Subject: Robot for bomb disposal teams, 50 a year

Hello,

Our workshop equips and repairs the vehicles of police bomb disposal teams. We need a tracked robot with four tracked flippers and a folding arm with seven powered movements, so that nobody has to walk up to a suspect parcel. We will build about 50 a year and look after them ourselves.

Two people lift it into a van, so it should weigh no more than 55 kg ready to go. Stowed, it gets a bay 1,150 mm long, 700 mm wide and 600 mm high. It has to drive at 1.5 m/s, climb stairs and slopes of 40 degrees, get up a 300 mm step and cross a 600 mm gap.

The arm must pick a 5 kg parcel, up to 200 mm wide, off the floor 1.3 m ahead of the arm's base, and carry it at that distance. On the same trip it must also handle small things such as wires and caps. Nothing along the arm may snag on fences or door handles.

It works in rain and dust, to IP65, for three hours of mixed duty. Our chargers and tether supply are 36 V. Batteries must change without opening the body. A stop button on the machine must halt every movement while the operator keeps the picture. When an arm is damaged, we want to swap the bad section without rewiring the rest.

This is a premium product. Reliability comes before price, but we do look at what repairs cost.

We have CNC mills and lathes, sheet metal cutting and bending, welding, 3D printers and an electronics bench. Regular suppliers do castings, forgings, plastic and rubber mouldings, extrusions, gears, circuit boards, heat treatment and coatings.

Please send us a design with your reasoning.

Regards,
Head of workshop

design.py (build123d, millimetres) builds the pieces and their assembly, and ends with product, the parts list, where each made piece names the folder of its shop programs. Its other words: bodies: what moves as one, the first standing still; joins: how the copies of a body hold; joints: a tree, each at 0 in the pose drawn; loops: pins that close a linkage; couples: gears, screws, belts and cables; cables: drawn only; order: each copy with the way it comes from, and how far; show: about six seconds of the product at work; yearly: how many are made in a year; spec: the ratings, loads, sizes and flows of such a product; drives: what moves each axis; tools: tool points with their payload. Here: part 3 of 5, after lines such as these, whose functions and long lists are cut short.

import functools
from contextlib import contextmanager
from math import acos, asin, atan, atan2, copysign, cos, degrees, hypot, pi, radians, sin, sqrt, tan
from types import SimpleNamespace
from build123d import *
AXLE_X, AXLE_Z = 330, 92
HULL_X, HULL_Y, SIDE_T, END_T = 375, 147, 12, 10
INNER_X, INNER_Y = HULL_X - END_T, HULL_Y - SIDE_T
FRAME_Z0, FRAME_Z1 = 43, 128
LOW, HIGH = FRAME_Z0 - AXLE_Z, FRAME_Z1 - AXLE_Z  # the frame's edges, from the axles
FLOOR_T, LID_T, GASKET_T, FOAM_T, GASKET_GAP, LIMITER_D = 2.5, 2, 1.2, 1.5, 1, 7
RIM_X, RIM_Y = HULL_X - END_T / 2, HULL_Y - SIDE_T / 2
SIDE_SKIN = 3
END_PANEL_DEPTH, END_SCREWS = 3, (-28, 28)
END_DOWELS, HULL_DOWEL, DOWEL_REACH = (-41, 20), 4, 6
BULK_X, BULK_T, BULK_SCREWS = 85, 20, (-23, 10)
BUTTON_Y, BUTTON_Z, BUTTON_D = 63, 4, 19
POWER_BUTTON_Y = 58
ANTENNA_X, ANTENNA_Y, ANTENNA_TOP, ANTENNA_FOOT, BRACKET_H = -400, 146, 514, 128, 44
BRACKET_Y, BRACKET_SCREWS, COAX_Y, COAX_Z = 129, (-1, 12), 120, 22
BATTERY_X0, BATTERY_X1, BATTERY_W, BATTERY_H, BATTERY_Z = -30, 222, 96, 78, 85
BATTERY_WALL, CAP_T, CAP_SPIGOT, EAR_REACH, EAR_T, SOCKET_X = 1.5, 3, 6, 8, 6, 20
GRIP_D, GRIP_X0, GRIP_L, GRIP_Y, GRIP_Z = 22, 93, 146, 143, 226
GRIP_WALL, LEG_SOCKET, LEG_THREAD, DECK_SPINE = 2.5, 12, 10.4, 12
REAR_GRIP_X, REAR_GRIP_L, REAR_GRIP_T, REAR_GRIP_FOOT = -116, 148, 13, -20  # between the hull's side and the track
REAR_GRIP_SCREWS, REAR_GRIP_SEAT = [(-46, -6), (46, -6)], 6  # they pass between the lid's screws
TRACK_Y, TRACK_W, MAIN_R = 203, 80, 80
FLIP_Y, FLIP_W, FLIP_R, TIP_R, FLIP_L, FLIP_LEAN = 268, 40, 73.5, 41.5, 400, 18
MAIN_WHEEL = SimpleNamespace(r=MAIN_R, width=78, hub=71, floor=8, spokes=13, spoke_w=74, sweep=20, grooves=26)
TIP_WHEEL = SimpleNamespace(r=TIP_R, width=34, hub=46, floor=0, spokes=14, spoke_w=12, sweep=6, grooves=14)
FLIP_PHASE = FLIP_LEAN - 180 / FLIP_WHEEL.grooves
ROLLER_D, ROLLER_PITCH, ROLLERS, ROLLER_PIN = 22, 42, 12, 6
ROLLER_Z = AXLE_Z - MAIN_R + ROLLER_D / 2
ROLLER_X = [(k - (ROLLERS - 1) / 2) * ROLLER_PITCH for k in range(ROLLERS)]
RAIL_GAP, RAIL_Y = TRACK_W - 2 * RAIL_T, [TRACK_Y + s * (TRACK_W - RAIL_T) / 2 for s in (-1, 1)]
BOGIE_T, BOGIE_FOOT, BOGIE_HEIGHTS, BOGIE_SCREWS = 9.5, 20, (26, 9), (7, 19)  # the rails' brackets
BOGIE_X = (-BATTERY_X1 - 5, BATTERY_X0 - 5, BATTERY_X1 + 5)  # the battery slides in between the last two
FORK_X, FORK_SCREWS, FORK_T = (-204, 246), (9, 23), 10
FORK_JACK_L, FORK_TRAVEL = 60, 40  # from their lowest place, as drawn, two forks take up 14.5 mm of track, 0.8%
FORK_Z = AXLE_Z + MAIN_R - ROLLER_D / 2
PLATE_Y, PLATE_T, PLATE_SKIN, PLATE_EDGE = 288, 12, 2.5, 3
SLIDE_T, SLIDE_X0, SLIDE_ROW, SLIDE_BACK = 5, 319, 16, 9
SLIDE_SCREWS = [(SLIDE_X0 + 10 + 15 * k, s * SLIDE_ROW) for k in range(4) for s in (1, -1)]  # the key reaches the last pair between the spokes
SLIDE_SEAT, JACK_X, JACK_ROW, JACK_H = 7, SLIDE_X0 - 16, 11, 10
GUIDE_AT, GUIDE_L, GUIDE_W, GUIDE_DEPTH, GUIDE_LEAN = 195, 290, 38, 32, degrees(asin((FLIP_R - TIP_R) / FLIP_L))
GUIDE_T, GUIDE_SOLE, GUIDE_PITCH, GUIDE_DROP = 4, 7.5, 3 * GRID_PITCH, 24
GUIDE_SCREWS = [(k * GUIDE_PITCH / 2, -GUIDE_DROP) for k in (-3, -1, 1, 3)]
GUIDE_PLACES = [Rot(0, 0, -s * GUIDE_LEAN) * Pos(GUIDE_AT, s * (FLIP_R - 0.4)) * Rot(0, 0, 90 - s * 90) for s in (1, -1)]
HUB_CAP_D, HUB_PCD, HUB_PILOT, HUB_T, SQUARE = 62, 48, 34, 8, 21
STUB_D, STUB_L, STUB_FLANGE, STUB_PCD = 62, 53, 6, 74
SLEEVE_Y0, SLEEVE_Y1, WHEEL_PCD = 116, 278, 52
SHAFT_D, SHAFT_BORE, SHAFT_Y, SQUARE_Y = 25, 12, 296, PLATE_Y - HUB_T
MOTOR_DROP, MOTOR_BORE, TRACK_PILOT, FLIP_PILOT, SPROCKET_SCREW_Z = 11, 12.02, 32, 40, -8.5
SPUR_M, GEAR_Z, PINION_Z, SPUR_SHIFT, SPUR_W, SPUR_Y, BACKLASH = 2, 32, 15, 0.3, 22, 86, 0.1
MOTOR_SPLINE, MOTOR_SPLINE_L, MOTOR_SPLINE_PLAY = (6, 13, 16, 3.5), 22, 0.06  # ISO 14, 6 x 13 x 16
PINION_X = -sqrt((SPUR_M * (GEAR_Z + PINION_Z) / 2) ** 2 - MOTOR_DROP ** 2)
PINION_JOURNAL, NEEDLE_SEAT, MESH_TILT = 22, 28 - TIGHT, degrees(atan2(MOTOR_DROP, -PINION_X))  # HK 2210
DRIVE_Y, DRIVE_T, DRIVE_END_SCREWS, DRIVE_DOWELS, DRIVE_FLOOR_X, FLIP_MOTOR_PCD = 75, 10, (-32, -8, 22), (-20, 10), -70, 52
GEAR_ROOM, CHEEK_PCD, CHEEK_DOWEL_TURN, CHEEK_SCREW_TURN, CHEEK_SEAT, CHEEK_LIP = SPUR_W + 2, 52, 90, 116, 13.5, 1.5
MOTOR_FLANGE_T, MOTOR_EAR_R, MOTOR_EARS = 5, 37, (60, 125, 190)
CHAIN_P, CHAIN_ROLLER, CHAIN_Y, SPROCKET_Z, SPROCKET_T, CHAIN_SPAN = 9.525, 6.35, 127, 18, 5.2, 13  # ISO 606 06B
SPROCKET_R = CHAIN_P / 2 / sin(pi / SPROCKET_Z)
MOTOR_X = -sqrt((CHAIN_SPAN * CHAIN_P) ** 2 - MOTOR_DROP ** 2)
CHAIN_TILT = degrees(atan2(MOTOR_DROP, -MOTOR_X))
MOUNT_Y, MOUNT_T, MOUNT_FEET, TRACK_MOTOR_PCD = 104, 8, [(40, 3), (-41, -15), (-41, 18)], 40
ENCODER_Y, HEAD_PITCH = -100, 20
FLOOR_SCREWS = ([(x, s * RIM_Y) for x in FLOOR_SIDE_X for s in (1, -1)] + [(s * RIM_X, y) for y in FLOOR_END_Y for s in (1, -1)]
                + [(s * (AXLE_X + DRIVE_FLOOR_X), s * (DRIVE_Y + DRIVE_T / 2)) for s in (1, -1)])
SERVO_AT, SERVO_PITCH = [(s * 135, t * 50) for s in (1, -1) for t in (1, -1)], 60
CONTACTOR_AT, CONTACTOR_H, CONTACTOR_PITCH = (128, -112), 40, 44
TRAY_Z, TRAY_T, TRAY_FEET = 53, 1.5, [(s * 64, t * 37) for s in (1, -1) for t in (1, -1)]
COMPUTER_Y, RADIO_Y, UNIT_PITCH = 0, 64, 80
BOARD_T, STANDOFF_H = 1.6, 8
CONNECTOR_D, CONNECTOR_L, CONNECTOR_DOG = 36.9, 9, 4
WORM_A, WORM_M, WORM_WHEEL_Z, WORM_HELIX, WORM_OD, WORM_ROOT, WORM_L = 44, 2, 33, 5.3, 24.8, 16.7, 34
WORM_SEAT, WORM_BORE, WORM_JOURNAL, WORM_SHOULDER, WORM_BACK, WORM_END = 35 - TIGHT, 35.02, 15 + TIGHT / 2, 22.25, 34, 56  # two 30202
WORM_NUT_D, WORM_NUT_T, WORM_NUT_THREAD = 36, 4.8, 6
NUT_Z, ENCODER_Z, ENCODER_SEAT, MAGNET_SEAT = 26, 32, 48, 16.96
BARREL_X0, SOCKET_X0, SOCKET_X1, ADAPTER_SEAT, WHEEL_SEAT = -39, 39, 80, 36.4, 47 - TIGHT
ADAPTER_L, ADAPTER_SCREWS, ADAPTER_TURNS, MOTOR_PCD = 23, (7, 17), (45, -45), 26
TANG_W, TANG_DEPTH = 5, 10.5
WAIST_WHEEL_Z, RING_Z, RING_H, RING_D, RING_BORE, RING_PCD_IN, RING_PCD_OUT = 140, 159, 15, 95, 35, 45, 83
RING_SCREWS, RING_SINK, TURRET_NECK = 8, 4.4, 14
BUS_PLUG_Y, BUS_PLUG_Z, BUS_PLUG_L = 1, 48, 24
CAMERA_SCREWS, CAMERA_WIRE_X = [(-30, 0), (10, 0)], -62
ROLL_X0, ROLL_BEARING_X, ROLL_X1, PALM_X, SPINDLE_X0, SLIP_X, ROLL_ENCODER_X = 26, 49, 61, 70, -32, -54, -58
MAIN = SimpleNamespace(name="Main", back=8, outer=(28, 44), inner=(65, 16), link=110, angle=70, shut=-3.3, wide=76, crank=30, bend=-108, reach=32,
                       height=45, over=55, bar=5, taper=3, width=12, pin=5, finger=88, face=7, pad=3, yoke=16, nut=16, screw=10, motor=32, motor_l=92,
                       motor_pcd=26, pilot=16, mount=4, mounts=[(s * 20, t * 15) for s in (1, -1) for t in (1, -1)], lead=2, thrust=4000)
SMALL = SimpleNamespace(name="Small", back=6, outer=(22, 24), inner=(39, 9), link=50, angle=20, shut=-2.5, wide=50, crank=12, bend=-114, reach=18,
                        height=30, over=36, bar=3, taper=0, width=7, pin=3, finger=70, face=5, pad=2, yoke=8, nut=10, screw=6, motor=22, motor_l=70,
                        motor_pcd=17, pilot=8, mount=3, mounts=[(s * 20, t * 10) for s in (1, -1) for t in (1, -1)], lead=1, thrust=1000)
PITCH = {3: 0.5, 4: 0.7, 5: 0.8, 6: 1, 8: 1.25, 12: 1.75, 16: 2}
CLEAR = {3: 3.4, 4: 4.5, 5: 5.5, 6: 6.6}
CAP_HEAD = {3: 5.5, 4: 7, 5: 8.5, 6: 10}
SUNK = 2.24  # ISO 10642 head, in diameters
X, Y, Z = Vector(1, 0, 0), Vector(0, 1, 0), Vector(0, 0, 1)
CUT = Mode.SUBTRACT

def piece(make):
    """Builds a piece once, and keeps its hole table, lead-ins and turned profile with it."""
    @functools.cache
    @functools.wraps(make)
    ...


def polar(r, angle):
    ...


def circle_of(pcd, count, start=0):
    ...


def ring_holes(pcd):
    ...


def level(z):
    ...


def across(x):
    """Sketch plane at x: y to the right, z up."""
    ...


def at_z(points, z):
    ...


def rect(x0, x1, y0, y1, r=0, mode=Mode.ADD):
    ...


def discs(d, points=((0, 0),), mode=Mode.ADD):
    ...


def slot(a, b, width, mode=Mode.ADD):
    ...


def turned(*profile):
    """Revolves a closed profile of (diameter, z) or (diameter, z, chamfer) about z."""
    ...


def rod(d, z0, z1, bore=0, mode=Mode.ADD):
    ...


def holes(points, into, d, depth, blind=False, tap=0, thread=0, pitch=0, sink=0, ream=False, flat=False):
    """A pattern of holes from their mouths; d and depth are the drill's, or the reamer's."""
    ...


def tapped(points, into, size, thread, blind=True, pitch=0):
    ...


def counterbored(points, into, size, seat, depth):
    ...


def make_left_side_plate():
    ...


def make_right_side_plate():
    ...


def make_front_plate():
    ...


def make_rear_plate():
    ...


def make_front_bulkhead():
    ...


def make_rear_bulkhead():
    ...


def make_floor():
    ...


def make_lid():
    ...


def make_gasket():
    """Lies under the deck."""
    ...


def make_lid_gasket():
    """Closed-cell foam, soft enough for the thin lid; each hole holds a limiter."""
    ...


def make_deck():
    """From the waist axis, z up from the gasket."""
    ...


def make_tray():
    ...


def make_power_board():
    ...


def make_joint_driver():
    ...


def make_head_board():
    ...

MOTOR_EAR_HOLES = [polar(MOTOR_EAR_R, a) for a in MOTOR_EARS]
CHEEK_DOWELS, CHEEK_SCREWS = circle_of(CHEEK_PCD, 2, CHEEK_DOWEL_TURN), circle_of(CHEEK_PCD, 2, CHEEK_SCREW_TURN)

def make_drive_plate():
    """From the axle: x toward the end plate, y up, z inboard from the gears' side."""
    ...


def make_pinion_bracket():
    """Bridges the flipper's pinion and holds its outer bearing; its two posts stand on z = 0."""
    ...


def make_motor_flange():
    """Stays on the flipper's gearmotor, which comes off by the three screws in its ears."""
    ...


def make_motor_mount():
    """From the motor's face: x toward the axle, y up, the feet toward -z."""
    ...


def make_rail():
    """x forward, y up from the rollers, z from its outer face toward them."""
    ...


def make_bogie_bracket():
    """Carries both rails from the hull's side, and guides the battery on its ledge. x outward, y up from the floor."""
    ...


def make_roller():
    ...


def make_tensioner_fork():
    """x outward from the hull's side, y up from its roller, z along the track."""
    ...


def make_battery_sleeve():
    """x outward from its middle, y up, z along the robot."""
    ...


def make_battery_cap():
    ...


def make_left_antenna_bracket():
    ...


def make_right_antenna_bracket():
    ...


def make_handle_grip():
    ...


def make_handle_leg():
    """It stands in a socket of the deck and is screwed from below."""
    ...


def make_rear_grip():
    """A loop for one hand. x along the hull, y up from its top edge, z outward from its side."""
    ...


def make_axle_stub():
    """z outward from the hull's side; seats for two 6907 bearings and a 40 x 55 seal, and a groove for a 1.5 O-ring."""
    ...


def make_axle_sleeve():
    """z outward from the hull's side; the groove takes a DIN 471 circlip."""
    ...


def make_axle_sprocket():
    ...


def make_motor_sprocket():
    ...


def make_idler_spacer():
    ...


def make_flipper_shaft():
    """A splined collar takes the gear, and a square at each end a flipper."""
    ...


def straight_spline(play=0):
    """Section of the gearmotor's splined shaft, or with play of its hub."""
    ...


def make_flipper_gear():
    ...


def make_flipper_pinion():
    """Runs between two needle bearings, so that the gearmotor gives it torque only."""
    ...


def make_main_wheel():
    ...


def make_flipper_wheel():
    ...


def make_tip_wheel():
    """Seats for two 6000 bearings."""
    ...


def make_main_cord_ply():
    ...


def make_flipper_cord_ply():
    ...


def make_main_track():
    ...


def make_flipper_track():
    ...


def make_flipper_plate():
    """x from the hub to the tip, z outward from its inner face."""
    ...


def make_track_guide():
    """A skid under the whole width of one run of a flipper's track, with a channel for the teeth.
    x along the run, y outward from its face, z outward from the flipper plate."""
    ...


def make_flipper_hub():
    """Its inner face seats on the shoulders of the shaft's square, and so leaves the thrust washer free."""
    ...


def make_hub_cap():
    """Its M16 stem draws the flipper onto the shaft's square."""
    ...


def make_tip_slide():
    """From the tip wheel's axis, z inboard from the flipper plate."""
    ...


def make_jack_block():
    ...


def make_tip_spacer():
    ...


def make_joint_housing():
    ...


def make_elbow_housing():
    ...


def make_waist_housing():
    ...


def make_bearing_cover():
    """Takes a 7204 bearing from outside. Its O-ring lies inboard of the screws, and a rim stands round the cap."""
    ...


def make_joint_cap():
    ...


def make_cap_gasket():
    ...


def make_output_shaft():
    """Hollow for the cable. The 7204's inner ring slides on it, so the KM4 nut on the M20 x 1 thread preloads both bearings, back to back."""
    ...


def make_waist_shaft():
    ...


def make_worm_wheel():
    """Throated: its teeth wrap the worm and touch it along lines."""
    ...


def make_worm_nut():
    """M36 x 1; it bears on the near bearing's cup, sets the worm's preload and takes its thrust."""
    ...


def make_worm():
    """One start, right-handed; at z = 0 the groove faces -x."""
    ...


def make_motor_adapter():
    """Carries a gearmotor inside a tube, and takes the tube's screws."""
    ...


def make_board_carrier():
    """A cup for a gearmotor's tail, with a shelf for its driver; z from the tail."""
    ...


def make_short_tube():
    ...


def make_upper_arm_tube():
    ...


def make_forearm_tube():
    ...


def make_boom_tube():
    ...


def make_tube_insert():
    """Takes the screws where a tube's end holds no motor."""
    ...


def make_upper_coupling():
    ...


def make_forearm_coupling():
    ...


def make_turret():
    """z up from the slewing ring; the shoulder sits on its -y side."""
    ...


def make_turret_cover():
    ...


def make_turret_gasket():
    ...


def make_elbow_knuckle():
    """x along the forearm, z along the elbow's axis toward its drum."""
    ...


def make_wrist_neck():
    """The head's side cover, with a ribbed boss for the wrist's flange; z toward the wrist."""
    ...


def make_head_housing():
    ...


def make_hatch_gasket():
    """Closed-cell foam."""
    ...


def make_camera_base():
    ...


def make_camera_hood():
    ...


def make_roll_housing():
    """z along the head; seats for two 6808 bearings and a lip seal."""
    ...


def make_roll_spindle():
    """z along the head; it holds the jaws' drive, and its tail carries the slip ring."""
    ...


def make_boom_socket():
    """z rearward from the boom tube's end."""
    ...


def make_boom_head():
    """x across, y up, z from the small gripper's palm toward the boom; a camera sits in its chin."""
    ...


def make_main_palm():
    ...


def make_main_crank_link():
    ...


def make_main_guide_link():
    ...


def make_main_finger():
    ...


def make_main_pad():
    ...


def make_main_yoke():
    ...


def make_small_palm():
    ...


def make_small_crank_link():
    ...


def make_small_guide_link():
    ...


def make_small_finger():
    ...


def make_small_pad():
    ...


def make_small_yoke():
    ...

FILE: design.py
# ---------------------------------------------------------------- bought parts
@piece
def make_screw(standard, d, length):
    head = {"ISO4762": [(d, 0), (CAP_HEAD.get(d), 0), (CAP_HEAD.get(d), d, d / 10), (0, d)],
            "ISO7380": [(d, 0), (1.9 * d, 0), (1.9 * d, 0.08 * d), (1.7 * d, 0.22 * d), (0.8 * d, 0.55 * d), (0, 0.55 * d)],
            "ISO10642": [(d, (1 - SUNK) * d / 2), (SUNK * d, 0), (0, 0)],
            "ISO4026": [(d, 0), (0, 0)],
            "ISO4017": [(d, 0), (0, 0)],
            "TAPPING": [(d, 0), (1.9 * d, 0), (1.9 * d, 0.8 * d, 0.3 * d), (0, 0.8 * d)]}[standard]
    with BuildPart() as p:
        turned((0, -length), (d, -length, 0.12 * d), *head)
        with BuildSketch(level(head[-1][1])):
            RegularPolygon(d * {"ISO4017": 5 / 6, "ISO4762": 0.4}.get(standard, 0.28), 6, major_radius=False)
        if standard == "ISO4017":
            extrude(amount=2 * d / 3)
        else:
            extrude(amount=-0.4 * d, mode=CUT)
    return p.part


@piece
def make_shoulder_screw():
    """ISO 7379, 10 x 25, M8."""
    with BuildPart() as p:
        turned((0, -38), (8, -38, 0.8), (8, -25), (10, -25), (10, 0), (16, 0), (16, 7, 0.6), (0, 7))
        with BuildSketch(level(7)):
            RegularPolygon(2.5, 6, major_radius=False)
        extrude(amount=-4, mode=CUT)
    return p.part


@piece
def make_pin(d, length):
    with BuildPart() as p:
        turned((0, 0), (d, 0, d / 10), (d, length, d / 10), (0, length))
    return p.part


@piece
def make_ring(bore, d, width):
    """A bearing's ring, a seal, a bush, a washer or a circlip."""
    with BuildPart() as p:
        rod(d, 0, width, bore)
    return p.part


@piece
def make_taper_ring(outer):
    """Cup or cone of a 30202 bearing; z from the cone's back."""
    width = WORM_BACK - WORM_SHOULDER
    with BuildPart() as p:
        turned(*([(31.2, 1.75), (35, 1.75), (35, width), (26.8, width)] if outer else [(15, 0), (23, 0), (31, 2), (27, 11), (15, 11)]))
    return p.part


@piece
def make_module_connector():
    with BuildPart() as p:
        turned((0, 0), (CONNECTOR_D, 0), (CONNECTOR_D, CONNECTOR_L, 0.5), (0, CONNECTOR_L))
        tapped([(CONNECTOR_D / 2, 0, CONNECTOR_DOG)], -X, 3, 7)
    return p.part


@piece
def make_bus_plug():
    with BuildPart() as p:
        with BuildSketch():
            RectangleRounded(16, 12, 1)
        extrude(amount=BUS_PLUG_L)
    return p.part


@piece
def make_circlip(bore, d, thickness):
    with BuildPart() as p:
        with BuildSketch():
            discs(d)
            discs(bore, mode=CUT)
            rect(0, d, -2, 2, mode=CUT)
        extrude(amount=thickness)
    return p.part


@piece
def make_o_ring(bore, cord):
    with BuildPart() as p:
        Torus((bore + cord) / 2, cord / 2)
    return p.part


@piece
def make_key(width, height, length):
    with BuildPart() as p:
        with BuildSketch(across(0)):
            SlotOverall(length, width, rotation=90)
        extrude(amount=height)
    return p.part


@piece
def make_slewing_ring(outer):
    with BuildPart() as p:
        with BuildSketch():
            discs(RING_D if outer else 61.9)
            discs(62 if outer else RING_BORE, mode=CUT)
        extrude(amount=RING_H)
        counterbored(at_z(ring_holes(RING_PCD_OUT if outer else RING_PCD_IN), 0), Z, 4, RING_SINK, RING_H)
    return p.part


@piece
def make_gearmotor(head, head_l, motor, length, pilot, shaft, pcd, screw, first):
    """The case, behind its mounting face."""
    with BuildPart() as p:
        turned((0, -length), (motor, -length, 1), (motor, -head_l - 1), (motor - 2, -head_l - 1), (motor - 2, -head_l), (head, -head_l), (head, 0, 0.3),
               (pilot - 0.04, 0), (pilot - 0.04, 2), (shaft + 0.1, 2), (shaft + 0.1, -13), (shaft + 2.1, -13), (shaft + 2.1, -15), (0, -15))
        with BuildSketch():
            discs(screw, circle_of(pcd, 4, first))
        extrude(amount=-2.4 * screw, mode=CUT)
    return p.part


@piece
def make_motor_shaft(d, length, end):
    """A gearmotor's output, with a "key", a "spline", a "tang", or as a lead "screw"."""
    with BuildPart() as p:
        turned((0, -14.9), (d + 2, -14.9), (d + 2, -13.1), (d, -13.1), (d, length, 0.5), (0, length))
        if end == "key":
            width, proud, long = 4, 1.5, 16  # DIN 6885
            with BuildSketch(across(0)):
                slot((0, length - 1 - long + width / 2), (0, length - 1 - width / 2), width)
            extrude(amount=d / 2 + proud)
        if end == "spline":
            teeth = straight_spline()
            with BuildSketch(level(2)):
                Circle(d)
                add(teeth, mode=CUT)
            extrude(amount=length, mode=CUT)
        if end == "tang":
            with BuildSketch(level(length)):
                Circle(d)
                Rectangle(2 * d, TANG_W, mode=CUT)
            extrude(amount=-TANG_DEPTH, mode=CUT)
    return p.part


@piece
def make_chain():
    span = CHAIN_SPAN * CHAIN_P
    turns = [100 + 360 * k / SPROCKET_Z for k in range(SPROCKET_Z // 2)]
    bends = [polar(SPROCKET_R, a) for a in turns]
    rollers = bends + [(span - x, y) for x, y in bends] + [((k + 0.5) * CHAIN_P, s * SPROCKET_R) for k in range(1, CHAIN_SPAN - 1) for s in (1, -1)]
    rollers += [(x, s * bends[0][1]) for x in (CHAIN_P / 2, span - CHAIN_P / 2) for s in (1, -1)]
    with BuildPart() as p:
        with BuildSketch():
            discs(CHAIN_ROLLER, rollers)
        extrude(amount=3, both=True)
        for s in (1, -1):
            with BuildSketch(level(s * 2.9)):
                slot((0, 0), (span, 0), 2 * SPROCKET_R + 8.2)
                slot((0, 0), (span, 0), 2 * SPROCKET_R - 8.2, CUT)
            extrude(amount=s * 2.6)
    return p.part


@piece
def make_unit(length, width, height, pitch):
    """A cased electronic unit with a row of sockets on top and two M4 holes underneath."""
    with BuildPart() as p:
        with BuildSketch():
            RectangleRounded(length, width, 3)
        extrude(amount=height)
        with BuildSketch(level(height)):
            Rectangle(length - 20, 10)
        extrude(amount=6)
        with BuildSketch():
            discs(4, [(pitch / 2, 0), (-pitch / 2, 0)])
        extrude(amount=9, mode=CUT)
    return p.part


@piece
def make_rubber_mount():
    with BuildPart() as p:
        rod(12, 0, TRAY_Z - FRAME_Z0, 4)
        rod(12, 4.8, 5.2)
    return p.part


@piece
def make_read_head():
    with BuildPart() as p:
        with BuildSketch():
            RectangleRounded(HEAD_PITCH + 8, 14, 2)
            discs(CLEAR[3], [(HEAD_PITCH / 2, 0), (-HEAD_PITCH / 2, 0)], CUT)
        extrude(amount=5)
        with BuildSketch():
            Rectangle(12, 14)
        extrude(amount=16)
    return p.part


@piece
def make_battery_pack():
    w, h = BATTERY_W - 2 * BATTERY_WALL - 0.4, BATTERY_H - 2 * BATTERY_WALL - 0.4
    with BuildPart() as p:
        with BuildSketch(level(CAP_SPIGOT)):
            RectangleRounded(w, h, 4)
        extrude(amount=BATTERY_X1 - BATTERY_X0 - 2 * (CAP_T + CAP_SPIGOT))
        holes([(-w / 2, 0, SOCKET_X - BATTERY_X0 - CAP_T)], X, 12.1, 9)
    return p.part


@piece
def make_battery_plug():
    reach = SIDE_T - SIDE_SKIN
    with BuildPart() as p:
        turned((0, -10), (16, -10, 0.6), (16, 0), (24, 0), (24, reach), (12, reach), (12, reach + 10, 2), (0, reach + 10))
    return p.part


@piece
def make_fitting(thread, length, head, height):
    """A button, socket, camera or aerial that screws into a wall."""
    with BuildPart() as p:
        turned((0, -length), (thread, -length, 0.6), (thread, 0), (head, 0), (head, height, 1), (head - 6, height), (head - 7, height - 0.6), (0, height - 0.6))
    return p.part


@piece
def make_end_plug():
    ribs = GRIP_D - 2 * GRIP_WALL + 0.05
    with BuildPart() as p:
        turned((0, -5), (ribs, -5, 0.5), (ribs, 0), (GRIP_D, 0), (GRIP_D, 3, 2), (0, 3))
    return p.part


@piece
def make_antenna():
    top = ANTENNA_TOP - ANTENNA_FOOT
    with BuildPart() as p:
        turned((0, -10), (16, -10, 0.6), (16, 0), (18, 0), (18, 70), (15, 74), (13, top - 12), (16, top - 10), (16, top, 1), (0, top))
    return p.part


@piece
def make_zoom_camera():
    with BuildPart() as p:
        with BuildSketch():
            rect(-48, 22, -21, 21, 2)
            discs(3, CAMERA_SCREWS, CUT)
        extrude(amount=8)
        with BuildSketch(level(8)):
            rect(-48, 22, -21, 21, 2)
        extrude(amount=31)
        with BuildSketch(across(22)):
            discs(32, [(0, 20)])
        extrude(amount=14)
    return p.part


# ---------------------------------------------------------------- parts list
PIECES, SHAPES = {}, {}
AL, HARD_AL, SHEET_AL, TUBE_AL = "aluminium 6061-T6", "aluminium 7075-T6", "aluminium 5052-H32", "aluminium 6063-T6"
ALLOY, C45, NYLON, FILLED_NYLON = "alloy steel 42CrMo4", "steel C45", "PA12", "PA6-GF30"
BLACK, GRAPHITE, GREY, BRIGHT = "#1e1e20 anodised", "#38383a anodised", "#7c7c7e anodised", "aluminium"
ORANGE, BLACK_PAINT = "#f47a20 paint", "#1e1e20 paint"
DARK_PLASTIC, RUBBER = "#1a1a1a plastic", "black rubber"


def made(name, make, material, finish, **more):
    PIECES[name], SHAPES[name] = dict(folder=make.__name__[5:], material=material, finish=finish, **more), make


def bought(name, text, make, *sizes, **more):
    PIECES[name], SHAPES[name] = dict(bought=text, **more), functools.partial(make, *sizes)
    return name


def thread(male, d, z0, z1, at=(0, 0), pitch=0):
    return {"male": male, "d": d, "pitch": pitch or PITCH[d], "from": [*at, z0], "to": [*at, z1]}


def thread_along_x(d, x0, x1, y, z, pitch=0):
    return {**thread(False, d, 0, 0, pitch=pitch), "from": [x0, y, z], "to": [x1, y, z]}


WORM_NUT_SEAT = [thread_along_x(WORM_NUT_D, SOCKET_X0, SOCKET_X0 - WORM_NUT_THREAD, WORM_A, 0, 1)]
made("Left side plate", make_left_side_plate, AL, BLACK)
made("Right side plate", make_right_side_plate, AL, BLACK)
made("Front plate", make_front_plate, AL, GRAPHITE)
made("Rear plate", make_rear_plate, AL, GRAPHITE)
made("Front bulkhead", make_front_bulkhead, AL, BLACK)
made("Rear bulkhead", make_rear_bulkhead, AL, BLACK)
made("Floor", make_floor, HARD_AL, BLACK)
made("Lid", make_lid, SHEET_AL, GRAPHITE)
made("Gasket", make_gasket, "rubber NBR", RUBBER)
made("Lid gasket", make_lid_gasket, "foam", RUBBER)
made("Deck", make_deck, AL, ORANGE)
made("Tray", make_tray, SHEET_AL, BRIGHT)
made("Power board", make_power_board, "FR4", "green plastic")
made("Joint driver", make_joint_driver, "FR4", "green plastic")
made("Head board", make_head_board, "FR4", "green plastic")
made("Drive plate", make_drive_plate, AL, BRIGHT)
made("Pinion bracket", make_pinion_bracket, AL, BRIGHT)
made("Motor flange", make_motor_flange, AL, BRIGHT)
made("Motor mount", make_motor_mount, AL, BRIGHT)
made("Rail", make_rail, AL, GRAPHITE)
made("Bogie bracket", make_bogie_bracket, AL, BLACK)
made("Roller", make_roller, "acetal (POM)", DARK_PLASTIC)
made("Tensioner fork", make_tensioner_fork, AL, BLACK)
made("Battery sleeve", make_battery_sleeve, TUBE_AL, GRAPHITE)
made("Battery cap", make_battery_cap, AL, BLACK)
made("Left antenna bracket", make_left_antenna_bracket, AL, BLACK)
made("Right antenna bracket", make_right_antenna_bracket, AL, BLACK)
made("Handle grip", make_handle_grip, "mild steel S235", BLACK_PAINT)
made("Handle leg", make_handle_leg, "structural steel S355", BLACK_PAINT)
made("Rear grip", make_rear_grip, AL, BLACK)
made("Axle stub", make_axle_stub, HARD_AL, BLACK)
made("Axle sleeve", make_axle_sleeve, HARD_AL, BLACK)
made("Axle sprocket", make_axle_sprocket, C45, "blackened steel")
made("Motor sprocket", make_motor_sprocket, C45, "blackened steel")
made("Idler spacer", make_idler_spacer, AL, BRIGHT)
made("Flipper shaft", make_flipper_shaft, HARD_AL, GRAPHITE, threads=[thread(False, 16, s * SHAFT_Y, s * (SHAFT_Y - 20)) for s in (1, -1)])
made("Flipper gear", make_flipper_gear, ALLOY, "blackened steel")
made("Flipper pinion", make_flipper_pinion, "case-hardening steel 16MnCr5", "steel")
made("Main wheel", make_main_wheel, FILLED_NYLON, DARK_PLASTIC)
made("Flipper wheel", make_flipper_wheel, FILLED_NYLON, DARK_PLASTIC)
made("Tip wheel", make_tip_wheel, FILLED_NYLON, DARK_PLASTIC)
made("Main track", make_main_track, "rubber NR", RUBBER)
made("Flipper track", make_flipper_track, "rubber NR", RUBBER)
made("Flipper plate", make_flipper_plate, HARD_AL, ORANGE)
made("Track guide", make_track_guide, "acetal (POM)", DARK_PLASTIC)
made("Flipper hub", make_flipper_hub, ALLOY, "zinc steel")
made("Hub cap", make_hub_cap, AL, GRAPHITE, threads=[thread(True, 16, -4, -18)])
made("Tip slide", make_tip_slide, HARD_AL, BLACK)
made("Jack block", make_jack_block, AL, ORANGE)
made("Tip spacer", make_tip_spacer, AL, BRIGHT)
made("Joint housing", make_joint_housing, AL, BLACK, threads=WORM_NUT_SEAT)
made("Elbow housing", make_elbow_housing, AL, BLACK, threads=WORM_NUT_SEAT)
made("Waist housing", make_waist_housing, AL, BLACK, threads=WORM_NUT_SEAT)
made("Bearing cover", make_bearing_cover, AL, BLACK)
made("Joint cap", make_joint_cap, SHEET_AL, GRAPHITE)
made("Cap gasket", make_cap_gasket, "rubber NBR", RUBBER)
made("Output shaft", make_output_shaft, ALLOY, "blackened steel")
made("Waist shaft", make_waist_shaft, HARD_AL, BRIGHT)
made("Worm wheel", make_worm_wheel, "phosphor bronze", "bronze")
made("Worm", make_worm, ALLOY, "steel")
made("Worm nut", make_worm_nut, C45, "blackened steel", threads=[thread(True, WORM_NUT_D, 0, WORM_NUT_T, pitch=1)])
made("Motor adapter", make_motor_adapter, HARD_AL, BRIGHT)
made("Board carrier", make_board_carrier, NYLON, DARK_PLASTIC)
made("Shoulder tube", make_short_tube, AL, GRAPHITE)
made("Wrist tube", make_short_tube, AL, BRIGHT)
made("Upper arm tube", make_upper_arm_tube, AL, GRAPHITE)
made("Forearm tube", make_forearm_tube, AL, BRIGHT)
made("Boom tube", make_boom_tube, AL, BLACK)
made("Tube insert", make_tube_insert, HARD_AL, BRIGHT)
made("Upper coupling", make_upper_coupling, AL, GREY)
made("Forearm coupling", make_forearm_coupling, AL, BRIGHT)
made("Turret", make_turret, AL, BLACK)
made("Turret cover", make_turret_cover, SHEET_AL, BLACK)
made("Turret gasket", make_turret_gasket, "rubber NBR", RUBBER)
made("Elbow knuckle", make_elbow_knuckle, AL, BLACK)
made("Wrist neck", make_wrist_neck, AL, BLACK)
made("Head housing", make_head_housing, AL, BLACK)
made("Hatch gasket", make_hatch_gasket, "foam", RUBBER)
made("Camera base", make_camera_base, SHEET_AL, BLACK)
made("Camera hood", make_camera_hood, AL, GRAPHITE)
made("Roll housing", make_roll_housing, AL, BLACK)
made("Roll spindle", make_roll_spindle, HARD_AL, BLACK)
made("Boom socket", make_boom_socket, AL, BLACK)
made("Boom head", make_boom_head, AL, BLACK)
made("Main palm", make_main_palm, HARD_AL, GRAPHITE)
made("Main crank link", make_main_crank_link, HARD_AL, GRAPHITE)
made("Main guide link", make_main_guide_link, HARD_AL, GRAPHITE)
made("Main finger", make_main_finger, HARD_AL, BRIGHT)
made("Main pad", make_main_pad, "rubber NBR", RUBBER)
made("Main yoke", make_main_yoke, HARD_AL, BRIGHT)
made("Small palm", make_small_palm, HARD_AL, BRIGHT)
made("Small crank link", make_small_crank_link, HARD_AL, BRIGHT)
made("Small guide link", make_small_guide_link, HARD_AL, BRIGHT)
made("Small finger", make_small_finger, HARD_AL, BRIGHT)
made("Small pad", make_small_pad, "rubber NBR", RUBBER)
made("Small yoke", make_small_yoke, HARD_AL, BRIGHT)

# Bearings: bore, where the rings part, outside, width, grams, kind
BEARINGS = {"6907": (35, 44, 55, 10, 75, "sealed ball bearing"), "6808": (40, 46, 52, 7, 32, "sealed ball bearing"),
            "7005": (25, 39, 47, 12, 78, "30 degree angular contact ball bearing"), "7204": (20, 34, 47, 14, 110, "30 degree angular contact ball bearing"),
            "6000": (10, 16.2, 26, 8, 19, "")}
for code, (bore_d, part_d, outer_d, wide, mass, kind) in BEARINGS.items():
    label = f"{kind} {code}, {bore_d} x {outer_d} x {wide}" if kind else f"BEARING {code}"
    bought(f"Bearing {code} inner ring", label, make_ring, bore_d, part_d, wide, grams=mass * 0.4, finish="steel")
    bought(f"Bearing {code} outer ring", label, make_ring, part_d + 0.1, outer_d, wide, grams=mass * 0.6, finish="steel")
TAPER = "tapered roller bearing 30202, 15 x 35 x 11.75"
bought("Bearing 30202 inner ring", TAPER, make_taper_ring, False, grams=34, finish="steel")
bought("Bearing 30202 outer ring", TAPER, make_taper_ring, True, grams=21, finish="steel")
bought("Needle bearing", "drawn cup needle roller bush HK 2210, 22 x 28 x 10", make_ring, PINION_JOURNAL + 0.04, 28, DRIVE_T, grams=13, finish="steel")
SLEWING = "crossed roller bearing 35 x 95 x 15, eight counterbored M4 holes in each ring"

bought("Slewing outer ring", SLEWING, make_slewing_ring, True, grams=400, finish="steel")
bought("Slewing inner ring", SLEWING, make_slewing_ring, False, grams=220, finish="steel")
SLIP_RING = "through-bore slip ring 15 x 36, 6 ways, 5 A"
bought("Slip ring rotor", SLIP_RING, make_ring, 15, 27, SPINDLE_X0 - SLIP_X, grams=20, finish=DARK_PLASTIC)
bought("Slip ring stator", SLIP_RING, make_ring, 27.1, 36, 18, grams=25, finish=BRIGHT)


def gearmotor(name, text, grams, case, shaft):
    (pcd, size, first), rotor = case[-3:], round(shaft[0] ** 2 * (shaft[1] + 15) / 170)
    bought(f"{name} motor", text, make_gearmotor, *case, grams=grams - rotor, finish="blackened steel",
           threads=[thread(False, size, 0, -2.4 * size, p) for p in circle_of(pcd, 4, first)])
    bought(f"{name} motor shaft", text, make_motor_shaft, *shaft, grams=rotor, finish="steel")


TRACK_MOTOR_L, FLIP_MOTOR_L = 180, 186
gearmotor("Track", "brushless motor with planetary gearhead 52 mm, 36 V 500 W, 16:1, 21 N m, 30 N m peak, with Hall sensors, encoder and spring brake",
          1700, (52, 65, 52, TRACK_MOTOR_L, TRACK_PILOT, 12, TRACK_MOTOR_PCD, 5, 45), (12, 26, "key"))
gearmotor("Flipper", "brushless motor with planetary gearhead 62 mm, 36 V 150 W, 360:1, 70 N m, 100 N m peak, with Hall sensors, slip clutch at 87 N m, spring brake and splined output",
          2200, (62, 104, 48, FLIP_MOTOR_L, FLIP_PILOT, MOTOR_SPLINE[2], FLIP_MOTOR_PCD, 5, 45), (MOTOR_SPLINE[2], MOTOR_SPLINE_L, "spline"))
# A worm stage multiplies its motor's torque by 17: 33 teeth at 52% efficiency, with a friction of 0.08 for polished steel on bronze in polyglycol grease.
# Arm motors: watts, ratio, N m rated and peak, length, grams
ARM_MOTORS = {"Waist": (60, 51, 3.6, 6, 102, 350), "Shoulder": (150, 123, 12, 16, 135, 540), "Elbow": (100, 86, 7.5, 12, 118, 440),
              "Wrist": (50, 51, 2.4, 5, 102, 330), "Roll": (25, 411, 10, 15, 100, 330)}
for axis, (watts, ratio, rated, peak, long, mass) in ARM_MOTORS.items():
    gearmotor(axis, f"brushless motor with planetary gearhead 32 mm, 36 V {watts} W, {ratio}:1, {rated} N m, {peak} N m peak, with Hall sensors and spring brake",
              mass, (32, 45, 32, long, 16, 10, MOTOR_PCD, 3, 0), (10, 16, "tang"))
for hand, watts, ratio, mass in ((MAIN, 30, 51, 330), (SMALL, 10, 53, 120)):
    label = f"lead screw actuator {hand.motor} mm, 36 V {watts} W, planetary {ratio}:1, {hand.thrust} N, Tr{hand.screw}x{hand.lead} with thrust bearing, bronze nut and built-in driver"
    gearmotor(f"{hand.name} jaw", label, mass, (hand.motor, 40, hand.motor, hand.motor_l, hand.pilot, hand.screw, hand.motor_pcd, 3, 0),
              (hand.screw, hand.inner[0] - hand.pin, "screw"))
    bought(f"{hand.name} lead nut", label, make_ring, hand.screw + 0.1, hand.nut, hand.yoke, material="phosphor bronze", finish="bronze",
           threads=[thread(True, hand.nut, hand.yoke, 0, pitch=1)])

for part, label, size, look, stuff in (
        ("Axle seal", "shaft seal 40 x 55 x 7", (40, 55, 7), RUBBER, "rubber NBR"), ("Flipper seal", "shaft seal 25 x 32 x 4", (25, 32, 4), RUBBER, "rubber NBR"),
        ("Joint seal", "shaft seal 30 x 47 x 4", (30, 47, 4), RUBBER, "rubber NBR"), ("Turret seal", "shaft seal 55 x 63 x 5", (55, 63, 5), RUBBER, "rubber NBR"),
        ("Roll seal", "shaft seal 42 x 52 x 4", (42, 52, 4), RUBBER, "rubber NBR"),
        ("Sealing washer", "bonded sealing washer 5.3 x 14 x 1.5", (5.3, 14, 1.5), "zinc steel", "mild steel S235"),
        ("Limiter", "compression limiter 4.3 x 7 x 1", (4.3, LIMITER_D, GASKET_GAP), "steel", "stainless steel 304"),
        ("Bush", "polymer plain bush 25 x 28 x 20", (25.04, 28, 20), "grey plastic", "acetal (POM)"),
        ("Short bush", "polymer plain bush 25 x 28 x 10", (25.12, 28, 10), "grey plastic", "acetal (POM)"),
        ("Thrust washer", "polymer thrust washer 25 x 40 x 1.8", (25.1, 40, 1.8), "grey plastic", "acetal (POM)"),
        ("Grommet", "cable grommet 6.4 x 8 x 5", (6.4, 8, 5), RUBBER, "rubber NBR"),
        ("Sealing grommet", "sealing grommet 1.3 x 8 x 5", (1.3, 8, 5), RUBBER, "rubber NBR"),
        ("Camera window", "window glass 30 x 2", (0, 30, 2), "clear", "glass"),
        ("Joint magnet ring", "encoder magnet ring 17 x 32", (17, 32, 3.5), "steel", "stainless steel 430"),
        ("Joint encoder", "absolute magnetic ring encoder 48 mm, potted stator, 3.3 V", (33, ENCODER_SEAT - 0.1, 4), "green plastic", "PBT-GF30"),
        ("Roll magnet ring", "encoder magnet ring 15 x 24", (15, 24, 3.5), "steel", "stainless steel 430"),
        ("Roll encoder", "absolute magnetic ring encoder 36 mm, potted stator, 3.3 V", (25, 36, 3.8), "green plastic", "PBT-GF30"),
        ("Flipper magnet ring", "encoder magnet ring 25 x 37", (25, 37, 6), "steel", "stainless steel 430")):
    bought(part, label, make_ring, *size, finish=look, material=stuff)
for shaft_d, size in ((25, (23.9, 31, 1.2)), (35, (33, 42, 1.5)), (40, (37.5, 45, 1.75))):
    bought(f"Circlip {shaft_d}", f"circlip DIN 471 {shaft_d} x {size[2]}", make_circlip, *size, finish="blackened steel", material="spring steel", flexible=True)
for ply, make, size, mass in (("Main", make_main_cord_ply, "1841.5 x 76", 170), ("Flipper", make_flipper_cord_ply, "1182.7 x 36", 52)):
    bought(f"{ply} cord ply", f"endless rubberised aramid cord ply {size} x 1, length +2 / -0, 8 kN stiffness a mm of width", make, grams=mass, finish=RUBBER, material="fabric")
bought("Module connector", "sealed blind-mate power and data connector, IP67, 12 contacts, 15 A, with a keyed plug at its back", make_module_connector,
       finish=DARK_PLASTIC, material="PBT-GF30", threads=[thread_along_x(3, CONNECTOR_D / 2, CONNECTOR_D / 2 - 7, 0, CONNECTOR_DOG)])
bought("Bus plug", "keyed in-line plug and socket, 8 contacts, 10 A, on an adhesive mount", make_bus_plug, grams=6, finish=DARK_PLASTIC)
bought("Lock nut", "lock nut KM4, M20 x 1", make_ring, 20, 32, 6, finish="steel", material=C45, threads=[thread(False, 20, 6, 0, pitch=1)])
bought("Cover O-ring", "ORING 69x2", make_o_ring, 69, 2)
bought("Stub O-ring", "ORING 59.5x1.5", make_o_ring, 59.5, 1.5)
bought("Head O-ring", "ORING 55.5x1.5", make_o_ring, 55.5, 1.5)
for nut_d in (12, 16):
    bought(f"Panel nut M{nut_d}", f"slotted panel nut M{nut_d} x 1", make_ring, nut_d, nut_d + 4, 4, finish="chrome", material="brass C360", threads=[thread(False, nut_d, 4, 0, pitch=1)])
bought("Key 6x4x14", "parallel key DIN 6885-3 A 6 x 4 x 14", make_key, 6, 4, 14, finish="steel", material=C45)
bought("Tip axle", "shoulder screw ISO 7379 10 x 25, class 12.9, zinc flake", make_shoulder_screw, finish="zinc steel", material=ALLOY, threads=[thread(True, 8, -25, -38)])
bought("Washer", "ISO7089 M5", make_ring, 5.3, 10, 1)
bought("Standoff", "STANDOFF M3x8", make_ring, 3, 4.2, STANDOFF_H)
bought("Chain", "roller chain ISO 606 06B-1, 44 links", make_chain, grams=170, finish="blackened steel")
bought("Flipper encoder", "absolute magnetic encoder read head, 5 V", make_read_head, grams=12, finish=DARK_PLASTIC)
bought("Battery pack", "sealed lithium-ion battery pack 36 V 10.5 Ah for parallel use, with 30 A fuse, protection board, thermistor and two-pole socket", make_battery_pack, grams=1650, finish="blue plastic")
bought("Battery plug", "sealed two-pole blind-mate battery plug 40 A, M16 x 1", make_battery_plug, grams=25, finish=DARK_PLASTIC, threads=[thread(True, 16, 0, -10, pitch=1)])
bought("End plug", "ribbed end plug for 22 x 2.5 tube", make_end_plug, material="LDPE", finish=DARK_PLASTIC)
bought("Antenna", "glass-fibre rod antenna 50 ohm, spring base M16 x 1", make_antenna, grams=90, finish=DARK_PLASTIC, threads=[thread(True, 16, 0, -10, pitch=1)])
bought("Zoom camera", "zoom block camera 1080p, 12 V 3 W", make_zoom_camera, grams=150, finish=DARK_PLASTIC, threads=[thread(False, 3, 0, 8, p) for p in CAMERA_SCREWS])
bought("Rubber mount", "vibration mount 12 x 10, M4 both ends", make_rubber_mount, grams=4, finish=RUBBER, threads=[thread(False, 4, 0, 4.8), thread(False, 4, 10, 5.2)])
for part, label, size, mass, look in (
        ("Stop button", "latching push button 19 mm, break contact, IP67, 48 V 2 A", (BUTTON_D, 20, 24, 2.5), 20, "chrome"),
        ("Power button", "latching push button 19 mm, make contact, IP67, 48 V 2 A", (BUTTON_D, 20, 24, 2.5), 20, "chrome"),
        ("Tether socket", "sealed tether and charging socket 19 mm", (BUTTON_D, 20, 24, 2.5), 20, "chrome"),
        ("Driving camera", "sealed camera with lamp ring, 12 V 2 W, M16 x 1", (16, 18, 22, 5), 25, DARK_PLASTIC),
        ("GNSS aerial", "GNSS puck aerial, M12 x 1 stud", (12, 9, 36, 9), 25, DARK_PLASTIC)):
    bought(part, label, make_fitting, *size, grams=mass, finish=look, threads=[thread(True, size[0], 0, -size[1], pitch=1)])
for part, label, size, mass in (
        ("Servo drive", "brushless servo drive 60 V 25 A with CAN, brake output, 12 V logic supply and safe torque off", (80, 56, 22, SERVO_PITCH), 110),
        ("Contactor", "sealed DC contactor 100 A at 48 V DC with magnetic blow-out and mirror contact, coil 12 V 3 W", (54, 39, CONTACTOR_H, CONTACTOR_PITCH), 150),
        ("Computer", "embedded computer 12 V 15 W with inertial sensor, Ethernet switch, video input, CAN and RS-485", (110, 60, 30, UNIT_PITCH), 220),
        ("Radio", "two-antenna mesh radio 12 V 8 W", (100, 42, 18, UNIT_PITCH), 110)):
    bought(part, label, make_unit, *size, grams=mass, finish=GRAPHITE, threads=[thread(False, 4, 0, 9, (s * size[3] / 2, 0)) for s in (1, -1)])
CAP, BUTTON, CSK, SET, TAPPING = ("Cap", "ISO4762"), ("Button", "ISO7380"), ("Countersunk", "ISO10642"), ("Set", "ISO4026"), ("Tapping", "TAPPING")
HEX = ("Hexagon", "ISO4017")


# ---------------------------------------------------------------- putting it together
# Every screw is set with thread lock, which also seals the holes in the outer skin; the tubes' sockets take a non-setting sealant,
# and seams that are never opened are bonded with polyurethane adhesive sealant. None of these films is drawn
PLACES, BODIES, STEPS = {}, {"hull": []}, [[]]
JOINS, JOINTS, COUPLES, LOOPS, DRIVES, CABLES = [], [], [], [], [], []
OVER = Rot(180, 0, 0)


def frame(origin, x=X, z=Z):
    return Location(Plane(Vector(origin), Vector(x), Vector(z)))


def spot(at, *p):
    return [round(v, 4) for v in (at * Pos(*(p or (0, 0, 0)))).position]


def aim(at, way=Z):
    return [round(v, 6) for v in (at * Pos(way)).position - at.position]


def up(z):
    return Pos(0, 0, z)


def pattern(at, points, z=0, turn=Location()):
    return [at * Pos(x, y, z) * turn for x, y in points]


def place(name, body, at):
    PLACES.setdefault(name, []).append(at)
    copy = f"{name}-{len(PLACES[name])}"
    BODIES.setdefault(body, []).append(copy)
    return copy


def step(names, at, /, way=Z, travel=60, path=None, **more):
    """One step of the assembly; its directions are those of the frame at."""
    if path:
        more["path"] = [aim(at, move) for move in path]
    elif STEPS[-1] and "in_place" not in more:
        more.update({"from": aim(at, way), "travel": travel})
    STEPS[-1].append({"put": names, **more})


def put(name, body, at, /, way=Z, travel=60, join=None, **more):
    copy = place(name, body, at)
    step([copy], at, way, travel, **more)
    if join:
        JOINS.append([copy, *join])
    return copy


@contextmanager
def group(name, at=Location(), way=Z, travel=100, **more):
    """What is built aside, and then goes in as one."""
    STEPS.append([])
    yield
    built, first = STEPS.pop(), not STEPS[-1]
    if first:
        STEPS[-1] += built
    else:
        STEPS[-1].append({"group": name, "steps": built})
        step([f"@{name}"], at, way, travel, **more)


def screws(kind, d, length, body, seats, travel=0):
    name = bought(f"{kind[0]} screw {d}x{length}", f"{kind[1]} {'M' * (kind != TAPPING)}{d}x{length}", make_screw, kind[1], d, length)
    step([place(name, body, at) for at in seats], seats[0], Z, travel or length + 2)


def pins(d, length, body, seats, into=None, way=Z):
    name = bought(f"Pin {d}x{length}", f"hardened dowel pin ISO 8734 {d} x {length}", make_pin, d, length, finish="steel", material="stainless steel 420")
    names = [place(name, body, at) for at in seats]
    step(names, seats[0], way, length + 5)
    JOINS.extend([n, into, "press"] for n in names if into)


def bearing(code, inner, outer, at, way=Z, travel=60, seat=None, **more):
    rings = [place(f"Bearing {code} inner ring", inner, at), place(f"Bearing {code} outer ring", outer, at)]
    step(rings, at, way, travel, **more)
    if seat:
        JOINS.append([rings[1], seat, "press"])
    return rings[0]


def motor(name, fixed, moving, at, shaft_at, travel=60):
    pair = [place(f"{name} motor", fixed, at), place(f"{name} motor shaft", moving, shaft_at)]
    step(pair, at, -Z, travel)
    return pair


def hinge(name, on, moves, at, axis=Z, **more):
    JOINTS.append(dict(name=name, type="hinge", on=on, moves=moves, at=spot(at), axis=aim(at, axis), **more))


def drive(joint, by, rated, peak, speed, brake=True):
    DRIVES.append(dict(joint=joint, by=by, rated=rated, peak=peak, speed=speed, brake=brake))


def slope(angle):
    return Vector(cos(radians(angle)), 0, sin(radians(angle)))


# ---- Hull, with a flipper drive on each end plate and a track motor on each side plate
ENDS = {"front": Pos(AXLE_X, 0, AXLE_Z), "rear": Rot(0, 0, 180) * Pos(AXLE_X, 0, AXLE_Z)}
SIDES, DRIVEN_END = {"left": 1, "right": -1}, {"left": "front", "right": "rear"}
END_PLATE, FLIP_MOTOR_AT = frame((INNER_X - AXLE_X, 0, 0), Y, X), frame((PINION_X, DRIVE_Y - MOTOR_FLANGE_T, -MOTOR_DROP), X, Y)
FITTINGS = {"front": [("Tether socket", -BUTTON_Y), ("Power button", POWER_BUTTON_Y)], "rear": [("Stop button", -BUTTON_Y)]}
TRACK_MOTOR_AT = frame((MOTOR_X, MOUNT_Y, -MOTOR_DROP), X, Y)


def flipper_drive(end):
    at, flippers, rotor = ENDS[end], f"{end} flippers", f"{end} pinion"
    wall, plate, face = at * END_PLATE, at * frame((0, DRIVE_Y + DRIVE_T, 0), X, -Y), at * FLIP_MOTOR_AT
    lean, seat = 90 - FLIP_LEAN, plate * Pos(PINION_X, -MOTOR_DROP)
    shaft_at = at * frame((0, 0, 0), slope(lean), Y)
    pinion_at = at * frame((PINION_X, 0, -MOTOR_DROP), slope(MESH_TILT + (180 - (lean - MESH_TILT - 180) * GEAR_Z) / PINION_Z), Y)
    put(f"{end.title()} plate", "hull", wall)
    for fitting, y in FITTINGS[end]:
        put(fitting, "hull", wall * Pos(y, BUTTON_Z, END_T - END_PANEL_DEPTH))
    put("Flipper encoder", "hull", wall * Pos(ENCODER_Y, 0, 0) * OVER)
    screws(CAP, 3, 8, "hull", pattern(wall, [(ENCODER_Y + s * HEAD_PITCH / 2, 0) for s in (1, -1)], -5, OVER))
    for side, s in [("Left", -1), ("Right", 1)] * (end == "rear"):
        put(f"{side} antenna bracket", "hull", at * Pos(HULL_X - AXLE_X, s * ANTENNA_Y, 0), X)
        screws(CSK, 4, 16, "hull", pattern(wall, [(s * BRACKET_Y, z) for z in BRACKET_SCREWS], 0, OVER))
    with group(f"{end} flipper drive", at, -X):
        holder = put("Drive plate", "hull", plate)
        put("Short bush", "hull", plate, -Z, join=(holder, "press"))
        put("Needle bearing", "hull", seat, -Z, join=(holder, "press"))
        pins(5, 20, "hull", pattern(seat, CHEEK_DOWELS, -DOWEL_REACH), holder)
        pins(HULL_DOWEL, 2 * DOWEL_REACH, "hull", pattern(wall, [(DRIVE_Y + DRIVE_T / 2, z) for z in DRIVE_DOWELS], -DOWEL_REACH), holder)
        pinion = put("Flipper pinion", rotor, pinion_at * up(SPUR_Y + SPUR_W / 2))
        shaft = put("Flipper shaft", flippers, shaft_at, Z, 450)
        gear = put("Flipper gear", flippers, shaft_at * up(SPUR_Y), Z, 220, join=(shaft, "glue"))  # the spline drives it; retaining compound keeps it in line
        put("Flipper magnet ring", flippers, shaft_at * up(ENCODER_Y - 3), -Z, 220, join=(shaft, "glue"))
        with group(f"{end} pinion bracket", seat, -Z, 60):
            cheek = put("Pinion bracket", "hull", seat)
            put("Needle bearing", "hull", seat * up(-GEAR_ROOM - DRIVE_T), join=(cheek, "press"))
        screws(CAP, 5, 30, "hull", pattern(seat, CHEEK_SCREWS, CHEEK_SEAT - GEAR_ROOM - DRIVE_T, OVER))
        with group(f"{end} flipper motor", seat, path=[(MOTOR_SPLINE_L + 0.5) * Z, 100 * Y]):
            put("Motor flange", "hull", seat * up(DRIVE_T))
            by = motor("Flipper", "hull", rotor, face, pinion_at * up(DRIVE_Y - MOTOR_FLANGE_T))
            screws(CSK, 5, 16, "hull", pattern(face, circle_of(FLIP_MOTOR_PCD, 4, 45), MOTOR_FLANGE_T))
        screws(CAP, 5, 12, "hull", pattern(seat, MOTOR_EAR_HOLES, DRIVE_T + MOTOR_FLANGE_T), FLIP_MOTOR_L + 14)
    screws(CSK, 4, 20, "hull", pattern(wall, [(DRIVE_Y + DRIVE_T / 2, z) for z in DRIVE_END_SCREWS], END_T))
    hinge(flippers, "hull", flippers, at, Y)
    hinge(rotor, "hull", rotor, face)
    COUPLES.append(dict(follows=rotor, drive=flippers, ratio=-GEAR_Z / PINION_Z, between=[pinion, gear]))
    drive(flippers, by, 145, 180, 25)


def side_wall(side):
    s, at = SIDES[side], ENDS[DRIVEN_END[side]]
    face, out = at * TRACK_MOTOR_AT, lambda x, y, z: frame((x, s * y, AXLE_Z + z), X, s * Y)
    with group(f"{side} wall", way=s * Y, travel=400):
        plate = put(f"{side.title()} side plate", "hull", frame((0, s * INNER_Y, AXLE_Z), X, -Y))
        pins(HULL_DOWEL, SIDE_T + DOWEL_REACH, "hull", [out(t * RIM_X, INNER_Y - DOWEL_REACH, z) for t in (1, -1) for z in END_DOWELS], plate)
        step([place("Bogie bracket", "hull", frame((x, s * HULL_Y, FRAME_Z0), s * Y, s * X)) for x in BOGIE_X], FLOOR, s * Y)
        screws(CSK, 5, 20, "hull", [out(x, INNER_Y, LOW + z) * OVER for x in BOGIE_X for z in BOGIE_SCREWS])
        put("Battery plug", "hull", out(SOCKET_X, INNER_Y + SIDE_SKIN, BATTERY_Z - AXLE_Z))
        put("Panel nut M16", "hull", out(SOCKET_X, INNER_Y, BATTERY_Z - AXLE_Z) * OVER)
        with group(f"{side} track motor", face, -Z):
            put("Motor mount", "hull", face * OVER)
            by = motor("Track", "hull", f"{side} motor", face, face)
            screws(CAP, 5, 16, "hull", pattern(face, circle_of(TRACK_MOTOR_PCD, 4, 45), MOUNT_T))
            sprocket = put("Motor sprocket", f"{side} motor", face * up(CHAIN_Y - MOUNT_Y))  # slides on over the key
            screws(SET, 5, 6, f"{side} motor", [face * frame((0, -12, CHAIN_Y - MOUNT_Y + SPROCKET_SCREW_Z), X, -Y)])
        feet = pattern(face, [(x, -y) for x, y in MOUNT_FEET], INNER_Y + SIDE_SKIN - MOUNT_Y)
        step([place("Sealing washer", "hull", foot) for foot in feet], face)
        screws(CAP, 5, 12, "hull", [foot * up(1.5) for foot in feet])
    screws(CAP, 4, 20, "hull", [out(t * RIM_X, HULL_Y, z) for t in (1, -1) for z in END_SCREWS])
    floor_screws(lambda x, y: y == s * RIM_Y)
    hinge(f"{side} motor", "hull", f"{side} motor", Pos(face.position), Y)
    return by, sprocket


def floor_screws(chosen):
    screws(BUTTON, 4, 10, "hull", pattern(FLOOR, [p for p in FLOOR_SCREWS if chosen(*p)], 0, OVER))


def rollers(seats, way=Z):
    first = len(PLACES.get("Roller", [])) + 1
    step([place("Roller", f"roller {k}", at) for k, at in enumerate(seats, first)], seats[0], way, 80)
    for k, at in enumerate(seats, first):
        hinge(f"roller {k}", "hull", f"roller {k}", at)


FLOOR = up(FRAME_Z0 - FLOOR_T)
put("Floor", "hull", FLOOR)
for end, e in (("front", 1), ("rear", -1)):
    with group(f"{end} end"):
        flipper_drive(end)
    floor_screws(lambda x, y: x * e > 0 and abs(y) < RIM_Y)
TRACK_MOTORS = {side: side_wall(side) for side in SIDES}
WALLS = ["Front plate-1", "Left side plate-1", "Rear plate-1", "Right side plate-1"]
JOINS += [[wall, other, "glue"] for k, wall in enumerate(WALLS) for other in ("Floor-1", WALLS[k - 1])]  # bonded with adhesive sealant, and screwed
put("Front bulkhead", "hull", frame((BULK_X, 0, AXLE_Z), Y, X), Y, 100)
put("Rear bulkhead", "hull", frame((-BULK_X, 0, AXLE_Z), Y, X), Y, 100)
for s in (1, -1):
    screws(CAP, 4, 8, "hull", [frame((t * BULK_X, s * (INNER_Y + SIDE_SKIN), AXLE_Z + z), X, s * Y) for t in (1, -1) for z in BULK_SCREWS])
for side, s in SIDES.items():
    middle, row = frame((0, s * TRACK_Y, ROLLER_Z), X, -Y), [(x, 0) for x in ROLLER_X]
    with group(f"{side} bogie", way=-Z):
        put("Rail", "hull", middle * up(-TRACK_W / 2))
        pins(ROLLER_PIN, 75, "hull", pattern(middle, row, -37.5))
        rollers(pattern(middle, row))
        put("Rail", "hull", middle * up(TRACK_W / 2) * Rot(0, 180, 0), -Z)
    for y, height, length in zip(RAIL_Y, BOGIE_HEIGHTS, (35, 20)):
        screws(CAP, 4, length, "hull", [Pos(x, s * y, FRAME_Z0 + height) for x in BOGIE_X])


# ---- Axles, tracks and flippers
def axle(side, end):
    """A stub with its live sleeve; gives the sleeve's body and frame."""
    s, driven = SIDES[side], DRIVEN_END[side] == end
    body = f"{side} track" if driven else f"{side} idler"
    at = frame((ENDS[end].position.X, s * HULL_Y, AXLE_Z), X, s * Y)
    live = at * Rot(0, 0, 0 if driven else 5 * 360 / MAIN_WHEEL.grooves)
    with group(f"{side} {end} axle", at, Z, 220):
        stub = put("Axle stub", "hull", at)
        put("Stub O-ring", "hull", at * up(-4.05), -Z)
        bearing("6907", body, "hull", at * up(-10), -Z, seat=stub)
        bearing("6907", body, "hull", at * up(STUB_L - 18), seat=stub)
        put("Axle seal", "hull", at * up(STUB_L - 7), join=(stub, "press"))
        sleeve = put("Axle sleeve", body, live, Z, 100)
        put("Bush", body, live * up(SLEEVE_Y0 - HULL_Y), -Z, join=(sleeve, "press"))
        put("Bush", body, live * up(SLEEVE_Y1 - HULL_Y - 24), join=(sleeve, "press"))
        put("Flipper seal", body, live * up(SLEEVE_Y1 - HULL_Y - 4), join=(sleeve, "press"))
        if driven:
            put("Key 6x4x14", body, live * Pos(15, 0, -18), X, join=(sleeve, "press"))
            sprocket = put("Axle sprocket", body, live * up(CHAIN_Y - HULL_Y), -Z)
        else:
            put("Idler spacer", body, live * up(-26), -Z)
        put("Circlip 35", body, live * up(-27.55), -Z)
    screws(CAP, 5, 12, "hull", pattern(at, circle_of(STUB_PCD, 4, 45), STUB_FLANGE))
    hinge(body, "hull", body, Pos(at.position), Y)
    if driven:
        by, small = TRACK_MOTORS[side]
        chain = put("Chain", "hull", ENDS[end] * frame((MOTOR_X, CHAIN_Y, -MOTOR_DROP), slope(CHAIN_TILT), Y), in_place="threaded")  # closed by its connecting link
        COUPLES.append(dict(follows=f"{side} motor", drive=body, between=[small, sprocket], belt=chain))
        drive(body, by, 20, 29, 1245)
    return body, live


def corded_track(name, body, at):
    ply = put(f"{name} cord ply", body, at)
    return put(f"{name} track", body, at, join=(ply, "overmould"))


def flipper(side, end, body, live):
    s, flippers, tip = SIDES[side], f"{end} flippers", f"{side} {end} tip"
    at = frame((ENDS[end].position.X, s * PLATE_Y, AXLE_Z), aim(ENDS[end], slope(90 - FLIP_LEAN)), s * Y)
    hub_at, slide, jack = live * up(FLIP_Y - HULL_Y), at * Pos(FLIP_L, 0, SLIDE_SEAT) * OVER, at * Pos(JACK_X, 0, 0) * OVER
    tip_at = at * Pos(FLIP_L, 0, FLIP_Y - PLATE_Y)
    with group(f"{side} {end} flipper track", at):
        belt = corded_track("Flipper", flippers, at * up(FLIP_Y - PLATE_Y))
        wheel = put("Flipper wheel", body, hub_at * Rot(0, 0, FLIP_PHASE))
    step([place("Washer", body, seat) for seat in pattern(hub_at, circle_of(WHEEL_PCD, 4, 45), -6)], hub_at)
    screws(CAP, 5, 60, body, pattern(hub_at, circle_of(WHEEL_PCD, 4, 45), -5))
    put("Thrust washer", flippers, at * up(-HUB_T - 1.8))
    with group(f"{side} {end} flipper", at):  # it enters its track with the tip slide drawn back
        put("Flipper plate", flippers, at)
        put("Flipper hub", flippers, at, -Z)
        screws(CSK, 5, 16, flippers, pattern(at, circle_of(HUB_PCD, 6), PLATE_T - 2))
        put("Tip slide", flippers, slide)
        screws(BUTTON, 4, 10, flippers, pattern(at, SLIDE_SCREWS, SLIDE_SEAT - SLIDE_T, OVER))
        for skid in GUIDE_PLACES:
            put("Track guide", flippers, at * skid, -Z)
            screws(BUTTON, 4, 10, flippers, pattern(at * skid, GUIDE_SCREWS, -GUIDE_T, OVER), GUIDE_W + 10)
        put("Jack block", flippers, jack)
        screws(CAP, 4, 16, flippers, pattern(jack, [(0, JACK_ROW), (0, -JACK_ROW)], JACK_H))
        screws(CAP, 5, 30, flippers, [at * frame((SLIDE_X0 - 30, 0, -JACK_H / 2), Y, -X)])
        with group(f"{tip} wheel", at, -Z):
            small = put("Tip wheel", tip, tip_at * Rot(0, 0, 180 / TIP_WHEEL.grooves))
            bearing("6000", flippers, tip, tip_at * up(5), seat=small)
            put("Tip spacer", flippers, tip_at * up(-4), -Z)
            bearing("6000", flippers, tip, tip_at * up(-12), -Z, seat=small)
        put("Tip axle", flippers, tip_at * up(-12) * OVER)
    put("Hub cap", flippers, at * up(PLATE_T - 2))
    hinge(tip, flippers, tip, Pos(tip_at.position), Y)
    COUPLES.append(dict(follows=tip, drive=body, between=[small, wheel], belt=belt))


for side, s in SIDES.items():
    for k, x in enumerate(FORK_X, 1):
        fork_at = frame((x, s * HULL_Y, FORK_Z), s * Y, s * X)
        with group(f"{side} tensioner {k}", fork_at, X):
            fork = put("Tensioner fork", "hull", fork_at)
            rollers([fork_at * frame((TRACK_Y - HULL_Y, 0, 0), Y, X)], X)
            pins(ROLLER_PIN, TRACK_W, "hull", [fork_at * frame((TRACK_Y - HULL_Y - TRACK_W / 2, 0, 0), Y, X)], fork)
        screws(CAP, 5, 16, "hull", [frame((x, s * (HULL_Y + FORK_T), AXLE_Z + z), X, s * Y) for z in FORK_SCREWS])
        screws(HEX, 6, FORK_JACK_L, "hull", [Pos(x, s * (HULL_Y + FORK_T / 2), AXLE_Z + FORK_SCREWS[1] + 2.5 + FORK_JACK_L)])  # jacks against the upper screw
    grip_at = frame((REAR_GRIP_X, s * HULL_Y, FRAME_Z1), -s * X, s * Y)
    put("Rear grip", "hull", grip_at)
    screws(CAP, 5, 12, "hull", pattern(grip_at, REAR_GRIP_SCREWS, REAR_GRIP_SEAT))
    axles = [(end, *axle(side, end)) for end in sorted(ENDS, key=lambda end: end != DRIVEN_END[side])]
    # Both wheels are laid into the slack track and slide onto their sleeves with it. 8 mm of the forks' travel then strains it to 200 N.
    with group(f"{side} main track", way=s * Y, travel=150):
        main_belt = corded_track("Main", "hull", frame((-AXLE_X, s * TRACK_Y, AXLE_Z), X, -Y))
        wheels = [put("Main wheel", sleeve_body, sleeve_at * up(TRACK_Y - HULL_Y), Z, 100) for _, sleeve_body, sleeve_at in axles]
    COUPLES.append(dict(follows=f"{side} idler", drive=f"{side} track", between=wheels[::-1], belt=main_belt))
    for end, sleeve_body, sleeve_at in axles:
        flipper(side, end, sleeve_body, sleeve_at)

# ---- Electronics
TRAY = up(TRAY_Z)
